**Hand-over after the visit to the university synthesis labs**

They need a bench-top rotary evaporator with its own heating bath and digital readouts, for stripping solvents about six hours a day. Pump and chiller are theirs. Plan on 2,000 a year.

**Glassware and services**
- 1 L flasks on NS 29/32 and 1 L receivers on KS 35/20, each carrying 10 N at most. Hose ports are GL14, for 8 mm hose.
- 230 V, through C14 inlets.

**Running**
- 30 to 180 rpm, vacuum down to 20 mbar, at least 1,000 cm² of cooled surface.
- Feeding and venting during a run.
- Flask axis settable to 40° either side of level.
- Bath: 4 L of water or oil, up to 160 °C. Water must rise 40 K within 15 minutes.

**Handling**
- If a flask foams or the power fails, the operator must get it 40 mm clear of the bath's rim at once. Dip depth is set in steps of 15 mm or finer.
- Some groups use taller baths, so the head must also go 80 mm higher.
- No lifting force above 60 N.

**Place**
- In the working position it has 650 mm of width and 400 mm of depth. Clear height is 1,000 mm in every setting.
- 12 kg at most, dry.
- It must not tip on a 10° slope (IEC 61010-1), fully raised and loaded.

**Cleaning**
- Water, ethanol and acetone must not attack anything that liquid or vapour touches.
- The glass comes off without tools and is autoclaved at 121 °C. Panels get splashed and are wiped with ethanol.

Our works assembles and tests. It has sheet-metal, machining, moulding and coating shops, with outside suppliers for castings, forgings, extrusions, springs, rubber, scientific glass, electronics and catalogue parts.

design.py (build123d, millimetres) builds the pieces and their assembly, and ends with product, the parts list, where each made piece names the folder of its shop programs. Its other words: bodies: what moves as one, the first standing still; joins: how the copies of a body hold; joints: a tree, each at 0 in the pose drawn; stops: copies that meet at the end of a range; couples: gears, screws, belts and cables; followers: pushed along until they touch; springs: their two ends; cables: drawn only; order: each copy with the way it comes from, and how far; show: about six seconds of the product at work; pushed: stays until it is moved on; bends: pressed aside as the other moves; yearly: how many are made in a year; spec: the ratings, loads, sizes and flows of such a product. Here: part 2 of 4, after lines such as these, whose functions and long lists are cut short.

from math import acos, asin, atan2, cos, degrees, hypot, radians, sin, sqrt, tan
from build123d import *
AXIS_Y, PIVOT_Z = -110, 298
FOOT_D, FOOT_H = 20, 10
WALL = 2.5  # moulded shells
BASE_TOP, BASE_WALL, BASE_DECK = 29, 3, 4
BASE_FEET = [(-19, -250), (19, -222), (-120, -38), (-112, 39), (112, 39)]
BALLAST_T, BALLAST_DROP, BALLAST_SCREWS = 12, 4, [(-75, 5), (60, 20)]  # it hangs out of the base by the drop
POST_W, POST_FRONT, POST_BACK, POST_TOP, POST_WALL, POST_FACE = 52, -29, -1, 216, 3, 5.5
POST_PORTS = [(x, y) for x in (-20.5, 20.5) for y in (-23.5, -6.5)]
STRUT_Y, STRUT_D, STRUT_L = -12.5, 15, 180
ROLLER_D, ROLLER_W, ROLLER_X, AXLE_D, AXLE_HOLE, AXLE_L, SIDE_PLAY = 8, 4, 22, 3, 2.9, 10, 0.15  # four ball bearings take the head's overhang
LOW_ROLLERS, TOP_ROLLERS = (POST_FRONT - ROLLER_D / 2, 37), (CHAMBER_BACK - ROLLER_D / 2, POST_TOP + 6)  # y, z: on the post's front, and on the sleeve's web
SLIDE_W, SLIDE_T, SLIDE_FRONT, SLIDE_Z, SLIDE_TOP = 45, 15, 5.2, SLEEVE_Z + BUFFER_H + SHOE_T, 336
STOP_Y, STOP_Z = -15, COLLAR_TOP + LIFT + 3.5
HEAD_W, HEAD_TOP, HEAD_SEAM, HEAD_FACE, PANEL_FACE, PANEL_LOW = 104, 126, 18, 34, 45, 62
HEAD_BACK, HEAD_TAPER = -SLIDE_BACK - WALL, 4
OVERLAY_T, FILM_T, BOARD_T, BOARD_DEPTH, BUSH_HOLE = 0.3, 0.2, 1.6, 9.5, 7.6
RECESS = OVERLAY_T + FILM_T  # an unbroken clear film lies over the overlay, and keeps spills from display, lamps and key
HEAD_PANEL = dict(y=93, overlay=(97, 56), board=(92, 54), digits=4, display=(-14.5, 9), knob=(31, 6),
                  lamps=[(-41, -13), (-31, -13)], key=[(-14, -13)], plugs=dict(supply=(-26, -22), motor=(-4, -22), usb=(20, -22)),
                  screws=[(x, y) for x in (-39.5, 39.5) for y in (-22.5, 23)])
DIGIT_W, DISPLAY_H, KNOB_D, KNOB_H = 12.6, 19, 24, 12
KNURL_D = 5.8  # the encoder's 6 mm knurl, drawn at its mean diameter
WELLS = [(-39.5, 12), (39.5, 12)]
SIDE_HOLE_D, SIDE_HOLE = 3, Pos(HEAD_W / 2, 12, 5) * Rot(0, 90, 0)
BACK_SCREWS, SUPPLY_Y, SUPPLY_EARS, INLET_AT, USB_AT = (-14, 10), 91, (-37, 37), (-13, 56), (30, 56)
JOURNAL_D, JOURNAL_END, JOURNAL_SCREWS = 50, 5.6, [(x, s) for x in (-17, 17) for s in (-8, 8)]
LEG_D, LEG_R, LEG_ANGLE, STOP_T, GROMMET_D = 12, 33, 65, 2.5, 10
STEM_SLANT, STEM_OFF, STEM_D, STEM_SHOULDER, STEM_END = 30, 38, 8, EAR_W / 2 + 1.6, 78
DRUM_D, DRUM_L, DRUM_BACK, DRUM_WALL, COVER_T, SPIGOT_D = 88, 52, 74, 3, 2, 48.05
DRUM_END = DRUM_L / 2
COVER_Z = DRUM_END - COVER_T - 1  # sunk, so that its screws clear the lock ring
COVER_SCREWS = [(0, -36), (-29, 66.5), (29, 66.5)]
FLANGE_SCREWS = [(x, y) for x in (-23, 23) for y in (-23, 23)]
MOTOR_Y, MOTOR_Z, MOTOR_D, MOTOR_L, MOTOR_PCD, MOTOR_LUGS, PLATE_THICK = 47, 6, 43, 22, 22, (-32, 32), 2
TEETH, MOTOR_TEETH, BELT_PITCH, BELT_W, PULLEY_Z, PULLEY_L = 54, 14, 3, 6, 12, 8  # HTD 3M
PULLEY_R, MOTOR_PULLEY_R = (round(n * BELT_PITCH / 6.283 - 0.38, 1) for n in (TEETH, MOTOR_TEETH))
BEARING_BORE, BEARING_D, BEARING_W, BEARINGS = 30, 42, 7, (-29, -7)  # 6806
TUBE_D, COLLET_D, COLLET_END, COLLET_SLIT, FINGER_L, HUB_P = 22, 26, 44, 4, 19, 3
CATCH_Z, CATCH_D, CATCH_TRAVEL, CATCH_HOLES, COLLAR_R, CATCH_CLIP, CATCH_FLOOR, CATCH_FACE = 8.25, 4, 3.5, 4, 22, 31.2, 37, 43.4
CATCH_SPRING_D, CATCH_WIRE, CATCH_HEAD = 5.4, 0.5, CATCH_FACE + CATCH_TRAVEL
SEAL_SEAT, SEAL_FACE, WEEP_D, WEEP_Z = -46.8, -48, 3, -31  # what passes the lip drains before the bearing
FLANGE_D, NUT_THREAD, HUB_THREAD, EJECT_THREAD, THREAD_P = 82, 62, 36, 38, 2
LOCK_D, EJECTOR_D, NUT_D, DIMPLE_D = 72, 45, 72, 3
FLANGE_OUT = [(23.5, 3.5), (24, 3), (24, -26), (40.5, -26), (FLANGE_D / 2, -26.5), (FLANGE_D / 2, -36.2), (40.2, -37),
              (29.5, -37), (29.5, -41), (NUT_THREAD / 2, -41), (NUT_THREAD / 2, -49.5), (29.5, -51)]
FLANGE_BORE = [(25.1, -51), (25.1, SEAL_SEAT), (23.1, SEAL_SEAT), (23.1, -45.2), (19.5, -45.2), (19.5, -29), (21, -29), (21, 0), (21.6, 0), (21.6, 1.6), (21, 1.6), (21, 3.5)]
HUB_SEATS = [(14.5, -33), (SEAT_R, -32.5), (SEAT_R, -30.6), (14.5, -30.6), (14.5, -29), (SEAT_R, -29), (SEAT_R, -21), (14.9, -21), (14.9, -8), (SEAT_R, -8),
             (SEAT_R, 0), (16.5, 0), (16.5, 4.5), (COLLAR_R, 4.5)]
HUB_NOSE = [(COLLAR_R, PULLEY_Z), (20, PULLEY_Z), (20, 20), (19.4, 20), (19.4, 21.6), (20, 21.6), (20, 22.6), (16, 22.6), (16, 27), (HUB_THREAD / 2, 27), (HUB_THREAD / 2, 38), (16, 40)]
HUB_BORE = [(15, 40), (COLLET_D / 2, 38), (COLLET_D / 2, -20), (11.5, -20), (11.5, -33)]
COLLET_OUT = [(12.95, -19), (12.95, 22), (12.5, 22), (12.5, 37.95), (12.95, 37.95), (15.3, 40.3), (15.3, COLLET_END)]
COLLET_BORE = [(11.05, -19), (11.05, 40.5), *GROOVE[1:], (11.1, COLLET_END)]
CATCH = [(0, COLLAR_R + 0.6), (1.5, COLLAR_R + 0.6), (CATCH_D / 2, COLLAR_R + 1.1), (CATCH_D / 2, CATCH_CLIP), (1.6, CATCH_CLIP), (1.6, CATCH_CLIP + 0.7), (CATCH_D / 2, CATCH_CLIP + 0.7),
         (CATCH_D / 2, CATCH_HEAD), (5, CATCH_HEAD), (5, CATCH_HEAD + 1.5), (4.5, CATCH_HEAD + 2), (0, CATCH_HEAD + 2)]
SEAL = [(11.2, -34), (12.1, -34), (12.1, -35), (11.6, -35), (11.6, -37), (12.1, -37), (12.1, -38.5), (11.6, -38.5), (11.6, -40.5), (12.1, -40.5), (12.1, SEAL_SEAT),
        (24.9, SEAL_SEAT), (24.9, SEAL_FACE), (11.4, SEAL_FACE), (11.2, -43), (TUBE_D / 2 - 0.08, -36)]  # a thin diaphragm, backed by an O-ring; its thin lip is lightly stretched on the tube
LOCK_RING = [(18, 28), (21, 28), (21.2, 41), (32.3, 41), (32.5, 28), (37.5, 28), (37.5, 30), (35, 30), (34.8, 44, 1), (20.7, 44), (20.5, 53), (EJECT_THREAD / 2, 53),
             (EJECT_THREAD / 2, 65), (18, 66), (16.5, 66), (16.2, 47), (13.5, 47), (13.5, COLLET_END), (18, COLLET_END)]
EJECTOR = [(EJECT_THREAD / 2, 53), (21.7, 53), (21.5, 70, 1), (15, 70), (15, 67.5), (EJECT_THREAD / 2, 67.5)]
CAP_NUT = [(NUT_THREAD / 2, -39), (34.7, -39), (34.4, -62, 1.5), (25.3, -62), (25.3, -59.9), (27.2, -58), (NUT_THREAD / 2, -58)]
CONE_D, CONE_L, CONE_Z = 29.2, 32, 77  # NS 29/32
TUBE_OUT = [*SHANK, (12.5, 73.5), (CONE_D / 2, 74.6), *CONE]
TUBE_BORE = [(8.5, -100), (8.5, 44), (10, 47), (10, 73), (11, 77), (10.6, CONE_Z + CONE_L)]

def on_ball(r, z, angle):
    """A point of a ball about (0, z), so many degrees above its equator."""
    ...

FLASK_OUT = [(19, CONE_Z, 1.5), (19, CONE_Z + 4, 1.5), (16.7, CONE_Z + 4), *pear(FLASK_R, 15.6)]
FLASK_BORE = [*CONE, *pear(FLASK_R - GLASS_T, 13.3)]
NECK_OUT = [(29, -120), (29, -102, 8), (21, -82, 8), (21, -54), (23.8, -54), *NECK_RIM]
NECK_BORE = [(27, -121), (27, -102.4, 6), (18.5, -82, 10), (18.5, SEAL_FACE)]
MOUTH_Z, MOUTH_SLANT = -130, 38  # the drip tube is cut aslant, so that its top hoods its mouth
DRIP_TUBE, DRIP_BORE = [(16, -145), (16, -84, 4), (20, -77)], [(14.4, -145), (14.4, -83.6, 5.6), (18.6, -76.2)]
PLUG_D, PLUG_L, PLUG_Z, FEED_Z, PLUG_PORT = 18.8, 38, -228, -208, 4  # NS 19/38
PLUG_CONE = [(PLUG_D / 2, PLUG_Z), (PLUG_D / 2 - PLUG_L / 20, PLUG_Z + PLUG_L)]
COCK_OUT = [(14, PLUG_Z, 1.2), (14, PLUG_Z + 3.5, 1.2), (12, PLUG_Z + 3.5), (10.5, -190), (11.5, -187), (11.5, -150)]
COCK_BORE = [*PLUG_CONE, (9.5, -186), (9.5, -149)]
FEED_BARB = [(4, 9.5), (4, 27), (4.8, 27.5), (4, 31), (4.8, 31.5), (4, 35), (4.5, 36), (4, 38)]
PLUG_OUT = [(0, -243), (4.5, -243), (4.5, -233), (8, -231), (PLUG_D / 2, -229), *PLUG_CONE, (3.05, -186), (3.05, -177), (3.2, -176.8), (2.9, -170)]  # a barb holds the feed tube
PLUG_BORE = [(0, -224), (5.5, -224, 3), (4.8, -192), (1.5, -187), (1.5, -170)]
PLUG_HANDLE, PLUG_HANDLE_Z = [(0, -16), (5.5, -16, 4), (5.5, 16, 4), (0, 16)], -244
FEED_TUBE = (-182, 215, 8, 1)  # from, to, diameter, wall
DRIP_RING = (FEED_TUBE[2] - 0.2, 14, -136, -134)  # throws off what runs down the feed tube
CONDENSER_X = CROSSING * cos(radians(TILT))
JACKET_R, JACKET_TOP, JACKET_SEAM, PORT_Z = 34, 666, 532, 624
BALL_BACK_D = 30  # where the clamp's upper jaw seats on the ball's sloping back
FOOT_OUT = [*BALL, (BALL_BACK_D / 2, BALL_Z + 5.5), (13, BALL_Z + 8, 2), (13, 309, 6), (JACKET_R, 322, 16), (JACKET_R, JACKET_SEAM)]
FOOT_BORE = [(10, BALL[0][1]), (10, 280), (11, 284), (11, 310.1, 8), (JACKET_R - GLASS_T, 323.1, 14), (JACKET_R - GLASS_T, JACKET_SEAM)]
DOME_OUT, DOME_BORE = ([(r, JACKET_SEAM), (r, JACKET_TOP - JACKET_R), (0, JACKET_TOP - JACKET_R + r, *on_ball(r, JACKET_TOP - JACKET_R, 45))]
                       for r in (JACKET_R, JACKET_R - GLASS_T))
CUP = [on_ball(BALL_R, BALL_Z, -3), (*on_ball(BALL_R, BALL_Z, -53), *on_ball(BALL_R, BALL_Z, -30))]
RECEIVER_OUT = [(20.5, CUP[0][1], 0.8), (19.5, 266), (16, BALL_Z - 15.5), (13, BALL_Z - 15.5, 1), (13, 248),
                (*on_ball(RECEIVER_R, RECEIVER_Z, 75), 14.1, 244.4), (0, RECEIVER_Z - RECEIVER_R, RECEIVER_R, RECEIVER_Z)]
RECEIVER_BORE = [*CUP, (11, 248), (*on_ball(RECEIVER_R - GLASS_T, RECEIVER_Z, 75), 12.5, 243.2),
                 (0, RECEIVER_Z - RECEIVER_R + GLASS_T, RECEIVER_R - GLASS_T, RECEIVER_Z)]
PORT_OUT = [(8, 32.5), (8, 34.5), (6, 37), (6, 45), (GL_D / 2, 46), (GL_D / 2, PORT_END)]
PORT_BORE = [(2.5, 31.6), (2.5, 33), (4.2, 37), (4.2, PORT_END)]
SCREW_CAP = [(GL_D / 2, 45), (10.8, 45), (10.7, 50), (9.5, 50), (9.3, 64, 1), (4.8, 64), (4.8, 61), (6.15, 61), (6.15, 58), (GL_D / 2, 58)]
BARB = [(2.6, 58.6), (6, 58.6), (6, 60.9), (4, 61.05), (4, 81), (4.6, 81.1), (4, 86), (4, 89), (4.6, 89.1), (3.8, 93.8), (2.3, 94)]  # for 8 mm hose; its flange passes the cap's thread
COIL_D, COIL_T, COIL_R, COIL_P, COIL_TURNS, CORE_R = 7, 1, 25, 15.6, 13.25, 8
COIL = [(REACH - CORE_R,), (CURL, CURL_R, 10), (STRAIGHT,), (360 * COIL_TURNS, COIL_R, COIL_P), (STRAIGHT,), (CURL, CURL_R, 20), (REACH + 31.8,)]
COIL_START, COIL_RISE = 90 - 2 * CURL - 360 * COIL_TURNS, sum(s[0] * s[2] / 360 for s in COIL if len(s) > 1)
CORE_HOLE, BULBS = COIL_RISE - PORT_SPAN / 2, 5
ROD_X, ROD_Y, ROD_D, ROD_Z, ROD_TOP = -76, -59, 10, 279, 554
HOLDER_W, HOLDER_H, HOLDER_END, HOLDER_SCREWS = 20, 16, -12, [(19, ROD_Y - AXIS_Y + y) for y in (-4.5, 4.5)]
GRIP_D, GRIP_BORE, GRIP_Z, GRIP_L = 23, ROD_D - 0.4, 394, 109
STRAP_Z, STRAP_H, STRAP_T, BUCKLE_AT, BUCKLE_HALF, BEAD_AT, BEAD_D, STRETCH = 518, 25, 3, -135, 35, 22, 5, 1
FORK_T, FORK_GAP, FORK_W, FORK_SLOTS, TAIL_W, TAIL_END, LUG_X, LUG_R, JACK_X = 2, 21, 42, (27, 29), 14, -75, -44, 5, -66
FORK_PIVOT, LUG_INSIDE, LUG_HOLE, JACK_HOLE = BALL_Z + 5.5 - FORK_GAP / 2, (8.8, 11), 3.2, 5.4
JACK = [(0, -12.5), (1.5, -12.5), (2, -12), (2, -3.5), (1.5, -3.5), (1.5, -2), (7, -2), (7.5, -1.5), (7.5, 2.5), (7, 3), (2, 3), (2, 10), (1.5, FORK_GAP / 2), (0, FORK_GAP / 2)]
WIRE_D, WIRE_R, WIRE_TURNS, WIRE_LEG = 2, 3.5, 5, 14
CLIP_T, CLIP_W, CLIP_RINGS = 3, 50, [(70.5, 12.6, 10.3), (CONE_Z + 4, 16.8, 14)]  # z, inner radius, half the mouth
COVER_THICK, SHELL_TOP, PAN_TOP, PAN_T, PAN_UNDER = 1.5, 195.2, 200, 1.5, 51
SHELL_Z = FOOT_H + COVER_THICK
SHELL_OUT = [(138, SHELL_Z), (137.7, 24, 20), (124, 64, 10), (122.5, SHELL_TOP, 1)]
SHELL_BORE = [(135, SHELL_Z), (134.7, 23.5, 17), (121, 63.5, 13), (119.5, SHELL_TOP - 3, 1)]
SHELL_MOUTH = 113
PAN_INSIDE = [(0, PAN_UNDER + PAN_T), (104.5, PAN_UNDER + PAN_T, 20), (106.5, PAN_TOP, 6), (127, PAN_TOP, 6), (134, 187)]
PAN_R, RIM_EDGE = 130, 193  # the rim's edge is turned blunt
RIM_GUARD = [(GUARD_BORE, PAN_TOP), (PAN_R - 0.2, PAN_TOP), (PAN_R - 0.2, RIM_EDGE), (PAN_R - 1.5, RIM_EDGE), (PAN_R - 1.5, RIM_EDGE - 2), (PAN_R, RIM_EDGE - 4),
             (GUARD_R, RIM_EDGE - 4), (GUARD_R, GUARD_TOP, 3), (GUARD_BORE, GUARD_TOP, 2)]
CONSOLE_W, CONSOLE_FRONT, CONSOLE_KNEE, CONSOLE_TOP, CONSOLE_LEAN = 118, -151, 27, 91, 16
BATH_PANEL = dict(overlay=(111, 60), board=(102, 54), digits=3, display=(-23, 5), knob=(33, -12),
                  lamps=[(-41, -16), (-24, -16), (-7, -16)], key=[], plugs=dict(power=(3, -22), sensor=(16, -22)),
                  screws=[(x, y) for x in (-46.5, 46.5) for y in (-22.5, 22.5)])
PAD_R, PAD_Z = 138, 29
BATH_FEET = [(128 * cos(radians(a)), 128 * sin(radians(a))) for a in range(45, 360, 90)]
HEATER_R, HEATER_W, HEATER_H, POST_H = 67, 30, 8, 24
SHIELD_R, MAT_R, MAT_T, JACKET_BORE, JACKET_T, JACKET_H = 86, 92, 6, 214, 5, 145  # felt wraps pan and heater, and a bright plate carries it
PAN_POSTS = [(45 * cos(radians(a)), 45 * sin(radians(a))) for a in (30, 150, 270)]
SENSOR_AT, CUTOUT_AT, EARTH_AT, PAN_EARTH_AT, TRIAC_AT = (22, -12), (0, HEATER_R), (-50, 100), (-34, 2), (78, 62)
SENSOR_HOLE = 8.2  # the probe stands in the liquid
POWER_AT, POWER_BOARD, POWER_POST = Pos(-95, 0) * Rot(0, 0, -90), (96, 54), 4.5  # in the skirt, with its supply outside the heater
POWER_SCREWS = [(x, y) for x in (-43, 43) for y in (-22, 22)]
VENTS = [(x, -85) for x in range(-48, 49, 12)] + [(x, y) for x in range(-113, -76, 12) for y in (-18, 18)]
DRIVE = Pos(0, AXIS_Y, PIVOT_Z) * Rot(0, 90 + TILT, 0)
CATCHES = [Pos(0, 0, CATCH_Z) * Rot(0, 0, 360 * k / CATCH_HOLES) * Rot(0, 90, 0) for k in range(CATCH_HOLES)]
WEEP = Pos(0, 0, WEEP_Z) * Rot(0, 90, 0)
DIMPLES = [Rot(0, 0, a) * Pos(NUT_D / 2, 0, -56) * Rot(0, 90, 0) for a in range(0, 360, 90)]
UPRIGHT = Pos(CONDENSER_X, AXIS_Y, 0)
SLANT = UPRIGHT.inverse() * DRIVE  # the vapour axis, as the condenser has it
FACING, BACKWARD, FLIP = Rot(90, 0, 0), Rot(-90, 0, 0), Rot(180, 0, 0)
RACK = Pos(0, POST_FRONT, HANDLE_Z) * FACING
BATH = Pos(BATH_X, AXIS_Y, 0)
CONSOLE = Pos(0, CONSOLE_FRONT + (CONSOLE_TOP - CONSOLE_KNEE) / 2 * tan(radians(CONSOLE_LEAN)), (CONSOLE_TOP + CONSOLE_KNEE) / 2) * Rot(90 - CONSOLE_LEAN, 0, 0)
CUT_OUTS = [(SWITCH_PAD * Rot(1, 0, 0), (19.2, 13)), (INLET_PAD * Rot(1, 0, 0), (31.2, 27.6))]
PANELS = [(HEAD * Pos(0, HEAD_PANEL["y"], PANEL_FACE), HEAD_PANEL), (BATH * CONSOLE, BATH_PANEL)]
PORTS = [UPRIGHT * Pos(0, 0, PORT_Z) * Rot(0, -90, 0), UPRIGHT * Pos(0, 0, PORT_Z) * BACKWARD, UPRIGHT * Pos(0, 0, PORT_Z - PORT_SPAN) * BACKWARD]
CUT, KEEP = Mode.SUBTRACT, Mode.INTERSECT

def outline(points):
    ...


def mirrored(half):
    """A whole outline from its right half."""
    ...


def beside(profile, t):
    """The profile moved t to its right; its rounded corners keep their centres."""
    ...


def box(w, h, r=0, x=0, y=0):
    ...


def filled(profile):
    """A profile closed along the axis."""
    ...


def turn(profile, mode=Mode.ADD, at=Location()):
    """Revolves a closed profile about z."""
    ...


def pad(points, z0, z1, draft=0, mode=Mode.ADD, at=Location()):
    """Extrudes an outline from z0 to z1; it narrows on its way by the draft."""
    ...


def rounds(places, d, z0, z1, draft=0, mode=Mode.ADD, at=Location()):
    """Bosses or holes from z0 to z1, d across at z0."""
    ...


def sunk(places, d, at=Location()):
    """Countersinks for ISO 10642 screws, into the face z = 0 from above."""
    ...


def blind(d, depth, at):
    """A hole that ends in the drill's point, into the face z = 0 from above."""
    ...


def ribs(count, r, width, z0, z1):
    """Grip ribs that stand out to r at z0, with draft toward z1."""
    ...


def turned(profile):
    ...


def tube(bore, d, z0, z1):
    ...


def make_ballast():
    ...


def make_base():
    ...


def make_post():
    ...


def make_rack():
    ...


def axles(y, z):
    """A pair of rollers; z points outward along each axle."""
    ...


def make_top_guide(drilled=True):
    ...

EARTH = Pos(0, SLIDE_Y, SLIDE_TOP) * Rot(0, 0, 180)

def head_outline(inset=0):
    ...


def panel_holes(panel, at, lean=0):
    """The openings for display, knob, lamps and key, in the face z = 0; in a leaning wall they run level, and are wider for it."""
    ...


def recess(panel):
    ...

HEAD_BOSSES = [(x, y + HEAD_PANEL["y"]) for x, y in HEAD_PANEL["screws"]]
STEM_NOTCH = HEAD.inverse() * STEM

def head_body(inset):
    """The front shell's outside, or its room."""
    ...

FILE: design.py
def make_head_front():
    face = Pos(0, HEAD_PANEL["y"], PANEL_FACE)
    with BuildPart() as front:
        add(head_body(0))
        add(head_body(WALL), mode=CUT)
        rounds(HEAD_BOSSES, 6.2, PANEL_FACE - WALL, PANEL_FACE - BOARD_DEPTH, 0.5)
        rounds(HEAD_BOSSES, 2.4, PANEL_FACE - BOARD_DEPTH, PANEL_FACE - 2, 0.5, CUT)
        rounds(WELLS, 6.4, HEAD_FACE - WALL, HEAD_SEAM, 0.5)
        rounds(WELLS, 2.4, HEAD_SEAM, HEAD_FACE - WALL, 0.5, CUT)
        rounds([(0, 0)], 56, HEAD_FACE - WALL, HEAD_FACE, mode=CUT)
        pad(recess(HEAD_PANEL), 0, -RECESS, mode=CUT, at=face)
        panel_holes(HEAD_PANEL, face)
        rounds([(0, 0)], STEM_D + 2, 0, 60, mode=CUT, at=STEM_NOTCH)
    return front.part


BOARD_BACK = PANEL_FACE - BOARD_DEPTH - BOARD_T
SCREW_WELLS, WELL_FLOOR = [(WELLS, HEAD_SEAM), (HEAD_BOSSES[1::2], BOARD_BACK)], 2


def notches(mode=CUT):
    """In the back shell's rim: for the slide, the vent and the stem."""
    pad(box(SLIDE_W + 1, 20, 0, 0, -49), HEAD_BACK + WALL, HEAD_SEAM, -1, mode)
    pad(box(60, 10, 0, 0, HEAD_TOP), HEAD_SEAM, HEAD_SEAM - 2, 3, mode)
    rounds([(0, 0)], STEM_D + 2, 0, 60, mode=mode, at=STEM_NOTCH)


def make_head_back():
    floor = HEAD_BACK + WALL
    with BuildPart() as back:
        pad(head_outline(), HEAD_SEAM, HEAD_BACK, HEAD_TAPER)
        fillet(back.edges().group_by(Axis.Z)[0], 3)
        pad(head_outline(WALL), HEAD_SEAM, floor, HEAD_TAPER, CUT)
        for places, top in SCREW_WELLS:
            rounds(places, 9.6, top, floor, -0.5)
            rounds(places, 6.2, top - WELL_FLOOR, HEAD_BACK, -0.5, CUT)
            rounds(places, 3.2, top, top - WELL_FLOOR, mode=CUT)
        ears = [(x, SUPPLY_Y) for x in SUPPLY_EARS]
        rounds(ears, 6.4, floor, floor + 7, 0.5)
        rounds(ears, 2.4, floor + 7, floor - 1, 0.5, CUT)
        rounds([(0, y) for y in BACK_SCREWS], 4.5, HEAD_BACK, floor, mode=CUT)
        pad(box(47.6, 27.6, 0, *INLET_AT), HEAD_BACK, floor, mode=CUT)
        pad(box(14.2, 13.2, 0, *USB_AT), HEAD_BACK, floor, mode=CUT)
        rounds([(0, 0)], SIDE_HOLE_D, 0, -5, mode=CUT, at=SIDE_HOLE)
        notches()
    return back.part


def overlay(panel):
    with BuildPart() as sheet:
        pad(box(*panel["overlay"], 2), 0, OVERLAY_T)
        panel_holes(panel, Pos(0, 0, OVERLAY_T))
    return sheet.part


def film(panel):
    with BuildPart() as face:
        pad(box(*panel["overlay"], 2), 0, FILM_T)
        rounds([panel["knob"]], BUSH_HOLE, 0, FILM_T, mode=CUT)
    return face.part


def board(size, screws, knob=None):
    with BuildPart() as laminate:
        pad(box(*size), 0, BOARD_T)
        rounds(screws, 3.2, 0, BOARD_T, mode=CUT)
        if knob:  # the encoder's lugs
            rounds([(knob[0], knob[1] + y) for y in (-5.6, 5.6)], 2.8, 0, BOARD_T, mode=CUT)
    return laminate.part


def make_head_overlay():
    return overlay(HEAD_PANEL)


def make_head_film():
    return film(HEAD_PANEL)


def make_head_board():
    return board(HEAD_PANEL["board"], HEAD_PANEL["screws"], HEAD_PANEL["knob"])


def make_knob():
    with BuildPart() as knob:
        turn([(KNOB_D / 2 - 1.8, 0), (KNOB_D / 2, 0), (KNOB_D / 2 - 1, KNOB_H, 1.5), (9, KNOB_H), (8.6, KNOB_H - 0.4), (0, KNOB_H - 0.4), (0, KNOB_H - 2.2), (KNOB_D / 2 - 2.6, KNOB_H - 2.2)])
        rounds([(0, 0)], 9.4, KNOB_H - 2, 1, 1)
        rounds([(0, 0)], 6.4, 1, 3, 10, CUT)
        rounds([(0, 0)], KNURL_D - 0.09, 2, KNOB_H - 2.2, mode=CUT)  # takes a knurled 6 mm shaft, whose teeth bite in
    return knob.part


# ================================================================ Drive
def drum_outline(inset=0, back=DRUM_BACK):
    r = DRUM_D / 2 + 0.4 - inset
    return [(r, 0), (r, back - inset, 8 - inset), (-r, back - inset, 8 - inset), (-r, 0), (r, 0, 0, -r)]


CATCH_BORES = [(11, CATCH_FACE), (CATCH_SPRING_D + 0.4, CATCH_FLOOR), (CATCH_D + 0.1, CATCH_CLIP - 2)]


def make_drum(cast=False):
    floor, rim = DRUM_WALL - DRUM_END, COVER_Z
    with BuildPart() as drum:
        pad(drum_outline(back=DRUM_BACK + 1.3), DRUM_END, -DRUM_END, 1)
        fillet(drum.edges().group_by(Axis.Z)[0], 2)
        with BuildPart(mode=CUT) as room:
            pad(drum_outline(DRUM_WALL - 0.2, DRUM_BACK + 0.8), DRUM_END, floor, 1.4)
            fillet(room.edges().group_by(Axis.Z)[0], 1)
        for w, h, x, y, top in [(6, 9, 0, -37.5, rim), *((6, 9, x, 68, rim) for x, _ in COVER_SCREWS[1:]), *((14, 8, x * 1.1, MOTOR_Y, MOTOR_Z) for x in MOTOR_LUGS),
                                *((8, 7, x, 69.5, 14) for x in (-17, 17)), (10, 7.8, 37, 0, 14)]:
            pad(box(w, h, 2, x, y), top, floor - 1, -1.4)  # lugs for cover, motor plate, journal and spindle lock
        if cast:
            rounds([(0, 0)], SPIGOT_D - 0.95, -DRUM_END, floor, -4, CUT)
            return drum.part
        pad(box(100, 10, 0, 0, DRUM_BACK + 5), -DRUM_END, DRUM_END, mode=CUT)
        rounds([(0, 0)], SPIGOT_D, -DRUM_END, floor, mode=CUT)
        rounds(FLANGE_SCREWS + HOLDER_SCREWS, 4.5, -DRUM_END, floor, mode=CUT)
        rounds(COVER_SCREWS, 3, rim, rim - 9, mode=CUT)
        rounds([(x, MOTOR_Y) for x in MOTOR_LUGS], 4, MOTOR_Z, MOTOR_Z - 11, mode=CUT)
        rounds(JOURNAL_SCREWS, 4, 62, DRUM_BACK, mode=CUT, at=BACKWARD)
        rounds([(0, 0)], 12, 66, DRUM_BACK, mode=CUT, at=BACKWARD)
        for d, floor in CATCH_BORES:
            rounds([(0, 0)], d, floor, DRUM_D, mode=CUT, at=CATCHES[0])
    return drum.part


def make_drum_cover():
    with BuildPart() as cover:
        pad(drum_outline(DRUM_WALL + 0.2, DRUM_BACK + 0.8), 0, COVER_T)
        rounds([(0, 0)], HUB_THREAD + 6, 0, COVER_T, mode=CUT)
        rounds(COVER_SCREWS, 3.4, 0, COVER_T, mode=CUT)
    return cover.part


MOTOR_SCREWS = [on_ball(MOTOR_PCD / 2, 0, a) for a in (90, 210, 330)]


def make_motor_plate():
    with BuildPart() as plate:
        with BuildSketch():
            RectangleRounded(75, 29, 3)
            Circle(6.1, mode=CUT)
            with Locations(*MOTOR_SCREWS):
                Circle(3.4 / 2, mode=CUT)
            with Locations(*[(x, 0) for x in MOTOR_LUGS]):
                SlotOverall(8.5, 4.5, rotation=90, mode=CUT)  # tensions the belt
        extrude(amount=PLATE_THICK)
    return plate.part


def make_flange():
    with BuildPart() as flange:
        turn(FLANGE_OUT + FLANGE_BORE)
        rounds(FLANGE_SCREWS, 4, -DRUM_END, -DRUM_END - 8.2, mode=CUT)
        rounds([(0, 0)], WEEP_D, 0, FLANGE_D, mode=CUT, at=WEEP)
    return flange.part


def make_hub():
    with BuildPart() as hub:
        turn(HUB_SEATS + HUB_NOSE + HUB_BORE)
        for at in CATCHES:
            blind(CATCH_D + 0.5, CATCH_TRAVEL, at * Pos(0, 0, COLLAR_R))
    return hub.part


SPACER = (38, BEARING_D - 0.1, BEARINGS[0] + BEARING_W, BEARINGS[1])
INNER_SPACER = (BEARING_BORE + 0.1, 33, *SPACER[2:])  # backs the front inner ring while the hub is pressed in


def make_bearing_spacer():
    return tube(*SPACER)


def make_inner_spacer():
    return tube(*INNER_SPACER)


def make_hub_pulley():
    with BuildPart() as pulley:
        with BuildSketch(Plane.XY.offset(PULLEY_Z + 1.2)):
            Circle(PULLEY_R)
            with PolarLocations(PULLEY_R - 0.3, TEETH):
                Circle(0.95, mode=CUT)
        extrude(amount=PULLEY_L - 1.2)
        rounds([(0, 0)], 2 * PULLEY_R + 3, PULLEY_Z, PULLEY_Z + 1.2)
        rounds([(0, 0)], 40.04, PULLEY_Z, PULLEY_Z + PULLEY_L, 0.5, CUT)
    return pulley.part


def make_collet():
    with BuildPart() as collet:
        turn(COLLET_OUT + COLLET_BORE[::-1])
        for size in ((COLLET_SLIT, 40), (40, COLLET_SLIT)):
            pad(box(*size), COLLET_END - FINGER_L, COLLET_END, mode=CUT)
    return collet.part


def make_spindle_lock():
    return turned(CATCH)


def make_spindle_lock_spring():
    return tube(CATCH_SPRING_D - 2 * CATCH_WIRE, CATCH_SPRING_D, 0, CATCH_HEAD - CATCH_FLOOR)


def make_seal():
    return turned(SEAL)


def make_lock_ring():
    with BuildPart() as ring:
        turn(LOCK_RING)
        ribs(36, LOCK_D / 2, 3.6, 28, 42.5)
        with PolarLocations(26.8, 6):
            pad(box(13, 1.8), 41.5, 30, 0.6)
    return ring.part


def make_ejector():
    with BuildPart() as nut:
        turn(EJECTOR)
        ribs(40, EJECTOR_D / 2, 1.9, 53, 68.5)
    return nut.part


def make_cap_nut():
    with BuildPart() as nut:
        turn(CAP_NUT)
        ribs(20, NUT_D / 2, 6.5, -39, -60)
        for at in DIMPLES:
            rounds([(0, 0)], DIMPLE_D, 0, -1, 5, CUT, at)
    return nut.part


# ================================================================ Glass
def make_vapour_tube():
    return turned(TUBE_OUT + TUBE_BORE[::-1])


def vessel(outside, bore):
    with BuildPart() as glass:
        turn(filled(outside))
        turn(filled(bore), CUT)
    return glass.part


def make_flask():
    return vessel([(CONE_D / 2, CONE_Z), *FLASK_OUT], FLASK_BORE)


def make_receiver():
    return vessel([CUP[0], *RECEIVER_OUT], RECEIVER_BORE)


FEED_ARM = SLANT * Pos(0, 0, FEED_Z) * Rot(0, 90, 0)
FEED_BORE = [(2, 6), (2, FEED_BARB[-1][1])]
ON_CONDENSER = [UPRIGHT.inverse() * port for port in PORTS]
FOOT_ARMS = [(SLANT, NECK_OUT, NECK_BORE), (SLANT, [PLUG_CONE[0], *COCK_OUT], COCK_BORE), (FEED_ARM, FEED_BARB, FEED_BORE), (ON_CONDENSER[2], PORT_OUT, PORT_BORE)]
DOME_ARMS = [(at, PORT_OUT, PORT_BORE) for at in ON_CONDENSER[:2]]


def jacket(outside, bore, arms):
    with BuildPart() as glass:
        for side, mode in ((1, Mode.ADD), (2, CUT)):
            for arm in [(Location(), outside, bore), *arms]:
                turn(filled(arm[side]), mode, arm[0])
    return glass.part


def make_condenser_foot():
    with BuildPart() as foot:
        add(jacket(FOOT_OUT, FOOT_BORE, FOOT_ARMS))
        with BuildPart():
            turn(DRIP_TUBE + DRIP_BORE[::-1], at=SLANT)
            pad(box(80, 80), 0, -40, mode=CUT, at=SLANT * Pos(0, 0, MOUTH_Z) * Rot(0, -MOUTH_SLANT, 0))
    return foot.part


def make_condenser_dome():
    """Fused to the foot once the coils are in; the seam lies under the strap."""
    return jacket(DOME_OUT, DOME_BORE, DOME_ARMS)


def wound(section, steps, start, heading):
    """Sweeps a section along straights (length,) and left-hand bends (angle, radius, pitch)."""
    at, solids = Pos(*start) * Rot(0, 0, heading), []
    for step in steps:
        face = Location(Plane.YZ) * section
        if len(step) == 1:
            solids.append(at * Solid.extrude(face, (step[0], 0, 0)))
            at = at * Pos(step[0], 0, 0)
        else:
            angle, r, pitch = step
            count = round(angle / 180 + 0.49)
            rise = pitch * angle / 360 / count
            centre = Pos(0, r, 0)
            bend = Solid.sweep(face, centre * Rot(0, 0, -90) * Edge.make_helix(pitch, rise, r), is_frenet=True)
            for _ in range(count):
                solids.append(at * bend)
                at = at * centre * Rot(0, 0, angle / count) * Pos(0, -r, rise)
    skin = [f for s in solids for f in s.faces() if f.area > 1.01 * section.area]
    ends = [(Pos(*start) * Rot(0, 0, heading)) * Location(Plane.YZ) * section, at * Location(Plane.YZ) * section]
    return Solid(Shell(Face.sew_faces(skin + ends)[0])).fix()


COIL_FROM = (-CORE_R * cos(radians(COIL_START + 180)), -CORE_R * sin(radians(COIL_START + 180)), -COIL_RISE)


def make_coil():
    """One start of the double helix, from the centre tube up to its port; the other is the same, upside down."""
    ring = Face(Wire.make_circle(COIL_D / 2), [Wire.make_circle(COIL_D / 2 - COIL_T)])
    return wound(ring, COIL, COIL_FROM, COIL_START)


BULB_L, CORE_END = 2 * (CORE_HOLE - 16) / BULBS, CORE_HOLE + 9
WAVES = [(r, (k + f - BULBS / 2) * BULB_L, bend) for k in range(BULBS) for r, f, bend in ((19.5, 0.25, 10), (19.5, 0.75, 10), (12, 1, 4.5))][:-1]
CORE_OUT = [(0, -CORE_END), (7, -CORE_END, 5), (7, 15 - CORE_HOLE, 4), *WAVES, (7, CORE_HOLE - 15, 4), (7, CORE_END, 5), (0, CORE_END)]
CORE_BORE = beside(CORE_OUT, -1.5)
STUB = Pos(0, 0, -CORE_HOLE) * Rot(0, 0, COIL_START) * Rot(0, 90, 0)
CORE_ARMS = [(at * STUB, [(COIL_D / 2, 5), (COIL_D / 2, CORE_R)], [(COIL_D / 2 - COIL_T, 4), (COIL_D / 2 - COIL_T, CORE_R)]) for at in (Location(), Rot(0, 180, 0))]


def make_centre_tube():
    return jacket(CORE_OUT, CORE_BORE, CORE_ARMS)


PLUG_HOLE = Pos(0, 0, FEED_Z) * FACING
PLUG_BAR = Pos(0, 0, PLUG_HANDLE_Z) * Rot(0, 90, 0)


def make_plug():
    with BuildPart() as plug:
        turn(filled(PLUG_OUT))
        turn(PLUG_HANDLE, at=PLUG_BAR)
        turn(filled(PLUG_BORE), CUT)
        rounds([(0, 0)], PLUG_PORT, 0, PLUG_D, mode=CUT, at=PLUG_HOLE)
    return plug.part


def make_feed_tube():
    z0, z1, d, wall = FEED_TUBE
    return tube(d - 2 * wall, d, z0, z1)


def make_drip_ring():
    return tube(*DRIP_RING)


def make_screw_cap():
    with BuildPart() as cap:
        turn(SCREW_CAP)
        ribs(20, 10.2, 1.5, 50, 62.5)
    return cap.part


def make_barb():
    return turned(BARB)


def make_clip():
    (low, *_), (high, *_) = CLIP_RINGS
    with BuildPart() as clip:
        for z, r, mouth in CLIP_RINGS:
            y = sqrt(r * r - mouth * mouth)
            with BuildSketch(Plane.XY.offset(z)):
                Circle(r + CLIP_T)
                with Locations((0, y)):
                    Rectangle(CLIP_W - 2 * CLIP_T, 4)
                Circle(r, mode=CUT)
                add(outline(mirrored([(mouth, 0), (mouth, y + 0.5), (mouth + 1.5, y + 2), (CLIP_W, y + 2), (CLIP_W, CLIP_W)])), mode=CUT)
            extrude(amount=CLIP_T)
        for side in (-1, 1):
            x = side * (CLIP_W / 2 - CLIP_T)
            loop = [(x - side * 3, low), (x + side * CLIP_T, low, 4), (x + side * CLIP_T, high + CLIP_T, 4), (x - side * 3, high + CLIP_T),
                    (x - side * 3, high), (x, high), (x, low + CLIP_T), (x - side * 3, low + CLIP_T)]
            pad(loop, -7, -2.5, at=FACING)
    return clip.part


# ================================================================ Supports and clamps
HOLDER = Pos(ROD_X, ROD_Y, PIVOT_Z)
ON_HOLDER = HOLDER.inverse() * DRIVE


def make_holder():
    with BuildPart() as holder:
        pad(box(HOLDER_H, HOLDER_W), HOLDER_END, 60, at=Rot(0, 90, 0))
        pad(box(200, 200), -DRUM_END, DRUM_END, mode=CUT, at=ON_HOLDER)
        rounds(HOLDER_SCREWS, 4, -DRUM_END, -DRUM_END - 9, mode=CUT, at=ON_HOLDER)
        rounds([(0, 0)], ROD_D + 0.2, -HOLDER_H, HOLDER_H, mode=CUT)
        rounds([(0, 0)], 5, HOLDER_END, 0, mode=CUT, at=Rot(0, 90, 0))
    return holder.part


ROD = [(0, ROD_Z - 10), (2.3, ROD_Z - 10), (3, ROD_Z - 9.3), (3, ROD_Z - 1.6), (2.3, ROD_Z - 1.6), (2.3, ROD_Z), (ROD_D / 2, ROD_Z), (ROD_D / 2, ROD_TOP - 0.7), (4.3, ROD_TOP), (0, ROD_TOP)]


def make_rod():
    return turned(ROD)


def make_rod_sleeve():
    return tube(GRIP_BORE, GRIP_D, 0, GRIP_L)


BUCKLE_R = JACKET_R + BEAD_D + 1.8
BEADS = [on_ball(JACKET_R + BEAD_D / 2, 0, BUCKLE_AT + a) for a in (-BEAD_AT, BEAD_AT)]


def sector(r0, r1, a0, a1):
    on = lambda r, a: on_ball(r, 0, a)
    return [on(r0, a0), on(r1, a0), (*on(r1, a1), *on(r1, (a0 + a1) / 2)), on(r0, a1), (*on(r0, a0), *on(r0, (a0 + a1) / 2))]


def make_strap():
    """One rubber band with beads for the buckle."""
    x, y = ROD_X - CONDENSER_X, ROD_Y - AXIS_Y
    with BuildPart() as strap:
        with BuildSketch():
            add(outline(sector(JACKET_R - STRETCH, JACKET_R + STRAP_T - STRETCH, BUCKLE_AT + BEAD_AT, BUCKLE_AT - BEAD_AT + 360)))
            with Locations(*BEADS):
                Circle(BEAD_D / 2)
            with Locations(Rot(0, 0, degrees(atan2(y, x))) * Pos((hypot(x, y) + JACKET_R) / 2, 0)):
                Rectangle(hypot(x, y) - JACKET_R, 6)
            with Locations((x, y)):
                Circle(ROD_D / 2 + STRAP_T)
                Circle(ROD_D / 2 - 0.2, mode=CUT)
        extrude(amount=STRAP_H)
    return strap.part


def make_buckle():
    inner = JACKET_R + STRAP_T - 0.2
    with BuildPart() as buckle:
        pad(sector(inner, BUCKLE_R, BUCKLE_AT - BUCKLE_HALF, BUCKLE_AT + BUCKLE_HALF), 0, STRAP_H, 0.5)
        for side in (-1, 1):
            pad(sector(JACKET_R + 0.3, inner + 1, *sorted(BUCKLE_AT + side * a for a in (BEAD_AT - 8, BEAD_AT - 2))), 0, STRAP_H, 0.5)
        rounds(BEADS, BEAD_D - 0.5, STRAP_H, 0, -0.5, CUT)
        for a in (-8, -4, 0, 4, 8):  # thumb ribs
            pad(box(1.6, 1.4, 0, BUCKLE_R), 0, STRAP_H - 4, 0.5, at=Rot(0, 0, BUCKLE_AT + a))
    return buckle.part


def fork_face(upper):
    """The upper jaw has a round seat behind a narrower mouth, and comes off only when it is pinched open."""
    slot = FORK_SLOTS[not upper] / 2
    half = [(TAIL_END, TAIL_W / 2, 4), (-36, TAIL_W / 2, 4), (-12, FORK_W / 2, 15), (21, FORK_W / 2, 3), (21, slot, 2), (-slot, slot, slot - 1)]
    with BuildSketch() as face:
        add(outline(half + [(x, -y, r) for x, y, r in half[::-1]]))
        with Locations((0 if upper else JACK_X, 0)):
            Circle((BALL_BACK_D if upper else JACK_HOLE) / 2, mode=CUT)
    return face.face()


def fork(upper):
    """A jaw under the pivot, with two lugs bent up."""
    z, inside = -FORK_GAP / 2, LUG_INSIDE[not upper]
    flat = Pos(0, 0, z - FORK_T) * fork_face(upper)
    with BuildPart() as jaw:
        extrude(flat, FORK_T, dir=(0, 0, 1))
        with BuildPart():
            channel = mirrored([(inside + FORK_T, z - FORK_T, 2 * FORK_T), (inside + FORK_T, LUG_R), (inside, LUG_R), (inside, z, FORK_T)])
            pad(channel, LUG_X - LUG_R, LUG_X + LUG_R, at=Location(Plane.YZ))
            pad([(LUG_X - LUG_R, 2 * z), (LUG_X + LUG_R, 2 * z), (LUG_X + LUG_R, 0), (LUG_X - LUG_R, 0, LUG_X, LUG_R)], -20, 20, mode=KEEP, at=FACING)
        rounds([(LUG_X, 0)], LUG_HOLE, -20, 20, mode=CUT, at=FACING)
    return jaw.part


def make_upper_fork():
    return fork(upper=True)


def make_lower_fork():
    return fork(upper=False)


def make_jack_screw():
    return turned(JACK)


WIRE_SPREAD = degrees(asin((FORK_GAP / 2 - WIRE_D / 2) / hypot(WIRE_LEG, WIRE_R)) - atan2(WIRE_R, WIRE_LEG))
WIRE = [(WIRE_LEG,), (360 * WIRE_TURNS + 180 - 2 * WIRE_SPREAD, WIRE_R, WIRE_D + 0.1), (WIRE_LEG,)]
WIRE_RISE = WIRE[1][0] * WIRE[1][2] / 360
WIRE_FROM = tuple((Rot(0, 0, WIRE_SPREAD) * Pos(-WIRE_LEG, -WIRE_R, -WIRE_RISE / 2)).position)


def make_clamp_spring():
    return wound(Face(Wire.make_circle(WIRE_D / 2)), WIRE, WIRE_FROM, WIRE_SPREAD)

# ================================================================ Bath
def console_side(inset):
    lean = tan(radians(CONSOLE_LEAN))
    front = CONSOLE_FRONT + inset / cos(radians(CONSOLE_LEAN))
    return [(front - 0.3, SHELL_Z), (front, CONSOLE_KNEE), (front + (CONSOLE_TOP - inset - CONSOLE_KNEE) * lean, CONSOLE_TOP - inset), (-100, CONSOLE_TOP + 1 - inset), (-100, SHELL_Z)]


def bath_body(inset, profile):
    """The shell's outside, or its room."""
    with BuildPart() as body:
        pad(box(CONSOLE_W - 2 * inset + 1, 100, 0, 0, -110), SHELL_Z, CONSOLE_TOP + 5, 1)
        pad(console_side(inset), -70, 70, mode=KEEP, at=Location(Plane.YZ))
        if not inset:
            fillet([e for e in body.edges() if e.center().Y < -130 and e.center().Z > SHELL_Z + 1], 2)
        turn(filled(profile))
        for angle, w, h in ((0, 30, 41), (90, 44, 48)):  # pads for switch and inlet
            pad(box(40, w - 2 * inset, 0, PAD_R - 20 - inset + (PAD_Z - SHELL_Z) * tan(radians(1))), SHELL_Z, h - inset, 1, at=Rot(0, 0, angle))
    return body.part


def make_bath_shell():
    with BuildPart() as shell:
        add(bath_body(0, [*SHELL_OUT, (SHELL_MOUTH, SHELL_TOP)]))
        add(bath_body(3, [*SHELL_BORE, (SHELL_MOUTH, SHELL_TOP - 3)]), mode=CUT)
        rounds([(0, 0)], 2 * SHELL_MOUTH + 3, SHELL_TOP, SHELL_TOP + 1.2)  # centres the gasket
        rounds([(0, 0)], 2 * SHELL_MOUTH, SHELL_TOP - 4, SHELL_TOP + 1.2, 1, CUT)
        with BuildPart():
            rounds(BATH_FEET, 7.6, SHELL_Z, 60, -0.5)  # foot bosses
            with PolarLocations(133, 4, start_angle=45):
                pad(box(8, 2), SHELL_Z, 45, -0.5)
            rounds(BATH_FEET, 3.7, SHELL_Z, SHELL_Z + 34, 0.5, CUT)
            turn(filled([(r + 1, *z) for r, *z in SHELL_BORE[:-1]] + [(120, 100)]), KEEP)
        pad(recess(BATH_PANEL), 0, -RECESS, CONSOLE_LEAN + 4, CUT, CONSOLE)
        panel_holes(BATH_PANEL, CONSOLE, CONSOLE_LEAN)
        sunk(BATH_PANEL["screws"], 3, CONSOLE * Pos(0, 0, -RECESS))
        for at, size in CUT_OUTS:
            pad(box(*size), 2, -4, mode=CUT, at=at)
    return shell.part


def make_pan():
    with BuildPart() as pan:
        turn(PAN_INSIDE + beside(PAN_INSIDE, PAN_T)[::-1])
        rounds([(0, 0)], 2 * PAN_R, PAN_UNDER - 1, PAN_TOP + 1, mode=KEEP)
        turn(box(10, 10, 0, PAN_R, RIM_EDGE - 5), CUT)
        rounds([SENSOR_AT], SENSOR_HOLE, PAN_UNDER, PAN_UNDER + PAN_T, mode=CUT)
    return pan.part


GASKET = (2 * SHELL_MOUTH + 3, 242, 0, 5)  # squeezed by a quarter to a third


def make_gasket():
    return tube(*GASKET)


def make_rim_guard():
    """Covers the pan's hot rim, and grips under its edge."""
    return turned(RIM_GUARD)


def make_bath_cover():
    with BuildPart() as cover:
        with BuildSketch():
            Circle(137)
            with Locations((0, CONSOLE_FRONT + 26)):
                RectangleRounded(CONSOLE_W - 2, 50, 3)
            for places, d in ((BATH_FEET + PAN_POSTS + [EARTH_AT], 4.5), ([TRIAC_AT], 3.4), ([(POWER_AT * Pos(*p)).position for p in POWER_SCREWS], 4.2)):
                with Locations(*places):
                    Circle(d / 2, mode=CUT)
            with Locations(*VENTS):
                SlotOverall(30, 3, rotation=90, mode=CUT)
        extrude(amount=COVER_THICK)
    return cover.part


HEATER_ENDS = [on_ball(HEATER_R, 0, a) for a in (-15, 15)]
PASSAGES = [([SENSOR_AT, PAN_EARTH_AT, *HEATER_ENDS], 12), ([CUTOUT_AT], 19)]
MAT_HOLES = [(PAN_POSTS, 10), *PASSAGES]
CORNER_MAT = (2 * HEATER_R + HEATER_W, JACKET_BORE + 2 * JACKET_T, 0, HEATER_H)
JACKET_WRAP = 359


def disc(r, t, holes):
    with BuildPart() as plate:
        with BuildSketch():
            Circle(r)
            for places, d in holes:
                with Locations(*places):
                    Circle(d / 2, mode=CUT)
        extrude(amount=t)
    return plate.part


def make_heat_shield():
    return disc(SHIELD_R, COVER_THICK, [(PAN_POSTS, 4.5), *PASSAGES])


def make_heater_mat():
    return disc(MAT_R, MAT_T, MAT_HOLES)


def make_corner_mat():
    return tube(*CORNER_MAT)


def make_pan_jacket():
    with BuildPart() as wrap:
        pad(sector(JACKET_BORE / 2, JACKET_BORE / 2 + JACKET_T, 0, JACKET_WRAP), 0, JACKET_H)
    return wrap.part


def make_bath_overlay():
    return overlay(BATH_PANEL)


def make_bath_film():
    return film(BATH_PANEL)


def make_bath_board():
    return board(BATH_PANEL["board"], BATH_PANEL["screws"], BATH_PANEL["knob"])


def make_power_board():
    return board(POWER_BOARD, POWER_SCREWS)


# ================================================================ Bought parts
# Bought units are drawn by their outsides only
def hexagon(af):
    return [on_ball(af / sqrt(3), 0, a) for a in range(0, 360, 60)]


def screw(kind, d, length):
    head = {"cap": [(0.75 * d + 0.5, 0), (0.75 * d + 0.5, d, 0.4), (0, d)], "button": [(0.95 * d, 0), (0.95 * d, 0.1 * d), (0.4 * d, 0.55 * d, 0.72 * d, 0.38 * d), (0, 0.55 * d)],
            "sunk": [(1.12 * d, 0), (0, 0)], "tapping": [(0.95 * d, 0), (0.95 * d, 0.45 * d), (0.6 * d, 0.83 * d), (0, 0.83 * d)]}[kind]
    tip = (0.1 * d, 0.8 * d) if kind == "tapping" else (0.39 * d, 0.11 * d)
    with BuildPart() as part:
        turn([(0, -length), (tip[0], -length), (d / 2, tip[1] - length), (d / 2, -0.62 * d * (kind == "sunk")), *head])
        pad(hexagon(0.6 * d), head[-1][1], head[-1][1] - 0.45 * d, mode=CUT)
    return part.part


def nut(d, af, h):
    with BuildPart() as part:
        pad(hexagon(af), 0, h)
        rounds([(0, 0)], d, 0, h, mode=CUT)
    return part.part


def grub(d, length):
    with BuildPart() as part:
        turn(filled([(0.39 * d, -length), (d / 2, 0.11 * d - length), (d / 2, 0)]))
        pad(hexagon(d / 2), 0, -0.5 * d, mode=CUT)
    return part.part


def ring(bore, cord):
    return Torus((bore + cord) / 2, cord / 2)


def garter(bore, cord, wire):
    """A coil spring closed to a ring, drawn as the room that its wire takes."""
    return turned([(p[0] + (bore + cord) / 2, p[1], *(p[2:] and (p[2] + (bore + cord) / 2, p[3]))) for p in sector(cord / 2 - wire, cord / 2, 5, 355)])


def snap_ring(bore, d, z0, z1):
    with BuildPart() as part:
        pad(sector(bore / 2, d / 2, 8, 352), z0, z1)
    return part.part


def snap_in(w, h, depth, wall, flange):
    """The body of a panel part, with its rim and the catches that spring out behind the wall."""
    with BuildPart() as part:
        pad(box(w, h), 0, -depth)
        pad(box(w + 2 * flange, h + 2 * flange, 1), 0, 2)
        pad(mirrored([(w / 2, -wall - 4), (w / 2 + 0.6, -wall - 0.1)]), -2, 2, at=FACING)
    return part.part


def unit(*blocks):
    """A bought unit's outside, from blocks (w, h, z0, z1, x, y) and rounds (d, z0, z1, x, y)."""
    with BuildPart() as part:
        for b in blocks:
            if len(b) == 6:
                pad(box(b[0], b[1], 0, *b[4:]), *b[2:4])
            else:
                rounds([b[3:]], abs(b[0]), *b[1:3], mode=Mode.ADD if b[0] > 0 else CUT)
    return part.part


def display(digits):
    with BuildPart() as part:
        pad(box(digits * DIGIT_W, DISPLAY_H), 0, BOARD_DEPTH - 0.5)
        with Locations(*[((k - (digits - 1) / 2) * DIGIT_W, 0) for k in range(digits)]):
            for w, h, x, y in [(5, 1.2, 0, y) for y in (-6.4, 0, 6.4)] + [(1.2, 4.8, x, y) for x in (-3.3, 3.3) for y in (-3.2, 3.2)]:
                pad(box(w, h, 0, x, y), BOARD_DEPTH - 0.8, BOARD_DEPTH, mode=CUT)
    return part.part


def belt():
    with BuildPart() as part:
        for t, mode in ((1.2, Mode.ADD), (0, CUT)):
            lean = degrees(asin((PULLEY_R - MOTOR_PULLEY_R) / MOTOR_Y))
            a, b = on_ball(PULLEY_R + t, 0, lean), on_ball(MOTOR_PULLEY_R + t, MOTOR_Y, lean)
            pad([a, b, (-b[0], b[1], 0, MOTOR_Y + MOTOR_PULLEY_R + t), (-a[0], a[1]), (*a, 0, -PULLEY_R - t)], 0, BELT_W, mode=mode)
    return part.part


def heater():
    with BuildPart() as part:
        pad(sector(HEATER_R - HEATER_W / 2, HEATER_R + HEATER_W / 2, 10, 350), 0, HEATER_H)
        rounds(HEATER_ENDS, 8, -14, 0)  # ceramic ends
        rounds([CUTOUT_AT], 4, 0, 6, mode=CUT)
    return part.part


def probe():
    """A sheath on a hexagon, whose underside takes an O-ring, and a stud with the leads."""
    with BuildPart() as part:
        pad(hexagon(17), 0, 4)
        rounds([(0, 0)], 12.8, 0, 1.6, mode=CUT)
        turn([(0, -21), (2.5, -21), (2.5, -8), (4, -8), (4, 4), (2, 4), (2, 28, 1.5), (0, 28)])
    return part.part


def e_clip():
    with BuildPart() as part:
        pad(sector(1.6, 3.5, 35, 325), 0, 0.6)
    return part.part


def on_panel(k, what, z=-BOARD_DEPTH):
    at, panel = PANELS[k]
    return [at * Pos(*p, z) for p in (panel[what] if isinstance(panel[what], list) else [panel[what]])]


def spread(at, places, z, turn_over=Location()):
    return [at * Pos(*p, z) * turn_over for p in places]


HERE = Location()
MOTOR = DRIVE * Pos(0, MOTOR_Y, MOTOR_Z)
PULLEY_SCREW = Pos(7.5, 0, 4.6) * Rot(0, 90, 0)
POWER = BATH * POWER_AT * Pos(0, 0, SHELL_Z + POWER_POST)
ROLLERS = axles(*LOW_ROLLERS) + axles(*TOP_ROLLERS)
LOCK = DRIVE * CATCHES[0]
SENSOR = BATH * Pos(*SENSOR_AT, PAN_UNDER + PAN_T)
PLATE_Z = SHELL_Z + POST_H
MAINS_EARTH, PAN_EARTH = BATH * Pos(*EARTH_AT, SHELL_Z), BATH * Pos(*PAN_EARTH_AT, PLATE_Z - 3.5) * Rot(0, 0, 90)
LUGS = [EARTH, MAINS_EARTH, MAINS_EARTH * Pos(0, 0, 4) * Rot(0, 0, 180), PAN_EARTH]  # slide, inlet, and both ends of the pan's own lead

if __name__ == "__main__":
    foot = turned([(2.3, 0), (FOOT_D / 2, 0), (FOOT_D / 2 - 1, -FOOT_H, 2), (4.7, -FOOT_H), (4.7, -4), (2.3, -4)])
    m3_nut, m4_nut, m6_nut = nut(3, 5.5, 2.4), nut(4, 7, 3.2), nut(6, 10, 5.2)
    button_3, cap_4, sunk_4 = screw("button", 3, 6), screw("cap", 4, 10), screw("sunk", 4, 12)
    button_4, tap_long, tap_short, cap_5 = screw("button", 4, 8), screw("tapping", 2.9, 9.5), screw("tapping", 2.9, 8), screw("cap", 5, 16)
    foot_screw, handle_screw, cap_screw, journal_screw = screw("tapping", 4.2, 16), screw("tapping", 3.5, 13), screw("sunk", 4, 25), screw("button", 4, 40)
    block_screw, panel_screw, stop_screw = screw("sunk", 5, 25), screw("sunk", 3, 16), screw("cap", 4, 6)
    inner_ring, outer_ring = tube(BEARING_BORE, 34, 0, BEARING_W), tube(34.1, BEARING_D, 0, BEARING_W)
    encoder = unit((12, 12, 0, 6, 0, 0), (7, 6, 9.5, 0, 0), (-6.05, 3, 9.5, 0, 0))
    encoder_shaft = unit((6, 3, 12.3, 0, 0), (KNURL_D, 12.3, 20.3, 0, 0))
    lamp = unit((3, 0.5, -4, 0, 0, 0), (3.8, 0, 1, 0, 0)) + turned([(0, 1), (1.5, 1), (1.5, 5.16, 1.49), (0, 5.16)])
    knob, coil, screw_cap, barb = make_knob(), make_coil(), make_screw_cap(), make_barb()
    lip_spring, small_ring, spacer = garter(22.8, 1.8, 0.3), ring(8, 2), nut(3, 5.5, BOARD_DEPTH - 3)
    roller, roller_core = tube(5.1, ROLLER_D, -ROLLER_W / 2, ROLLER_W / 2), tube(AXLE_D, 5, -ROLLER_W / 2, ROLLER_W / 2)
    axle = turned(filled([(1.2, 0), (AXLE_D / 2, 0.3), (AXLE_D / 2, AXLE_L - 0.3), (1.2, AXLE_L)]))
    stud, pan_post, board_post = unit((4, -25, 0, 0, 0), (5.5, -0.8, 0.04, 0, 0)), nut(4, 7, POST_H), tube(3, 4.2, 0, POWER_POST + COVER_THICK)
    lug = unit((8, 0, 0.8, 0, 0), (4, 10, 0, 0.8, 0, 7), (-4.3, 0, 0.8, 0, 0))
    grommet = turned([(3, -1.5), (7, -1.5), (7, 0), (GROMMET_D / 2, 0), (GROMMET_D / 2, STOP_T), (7, STOP_T), (7, STOP_T + 1.5), (3, STOP_T + 1.5)])
    motor_pulley = unit((2 * MOTOR_PULLEY_R, 7, 15, 0, 0), (15, 2.6, 7, 0, 0), (16, 6.4, 7, 0, 0), (16, 14.2, 15, 0, 0), (-5.02, 2.6, 15, 0, 0)) - PULLEY_SCREW * unit((3, -7, 1, 0, 0))
    spring_spacer, shield_spacer = tube(3.2, 7, 0, 2), tube(6, 10, 0, HEATER_H + MAT_T)
    assembly = Compound(children=[
        make_base(),  # Base-1
        Pos(0, 0, FOOT_H - BALLAST_DROP) * make_ballast(),  # Ballast-1
        *[at * foot for at in spread(HERE, BASE_FEET, FOOT_H) + spread(BATH, BATH_FEET, FOOT_H)],  # Foot
        *[at * foot_screw for at in spread(HERE, BASE_FEET, FOOT_H - 4, FLIP) + spread(BATH, BATH_FEET, FOOT_H - 4, FLIP) + spread(HERE, BALLAST_SCREWS, FOOT_H, FLIP)],  # Foot screw
        make_post(),  # Post-1
        *[at * cap_5 for at in spread(HERE, POST_PORTS, BASE_TOP - BASE_DECK, FLIP) + spread(HERE, POST_PORTS[::2], POST_TOP + 3)],  # Post screw
        RACK * make_rack(),  # Rack-1
        *[Pos(side * POST_W / 2, STOP_Y, STOP_Z) * Rot(0, side * 90, 0) * stop_screw for side in (-1, 1)],  # Stop screw
        make_top_guide(),  # Top guide-1
        Pos(0, STRUT_Y, BASE_TOP) * unit((6, -12, 185, 0, 0), (9, 0, 4, 0, 0)),  # Gas spring rod-1
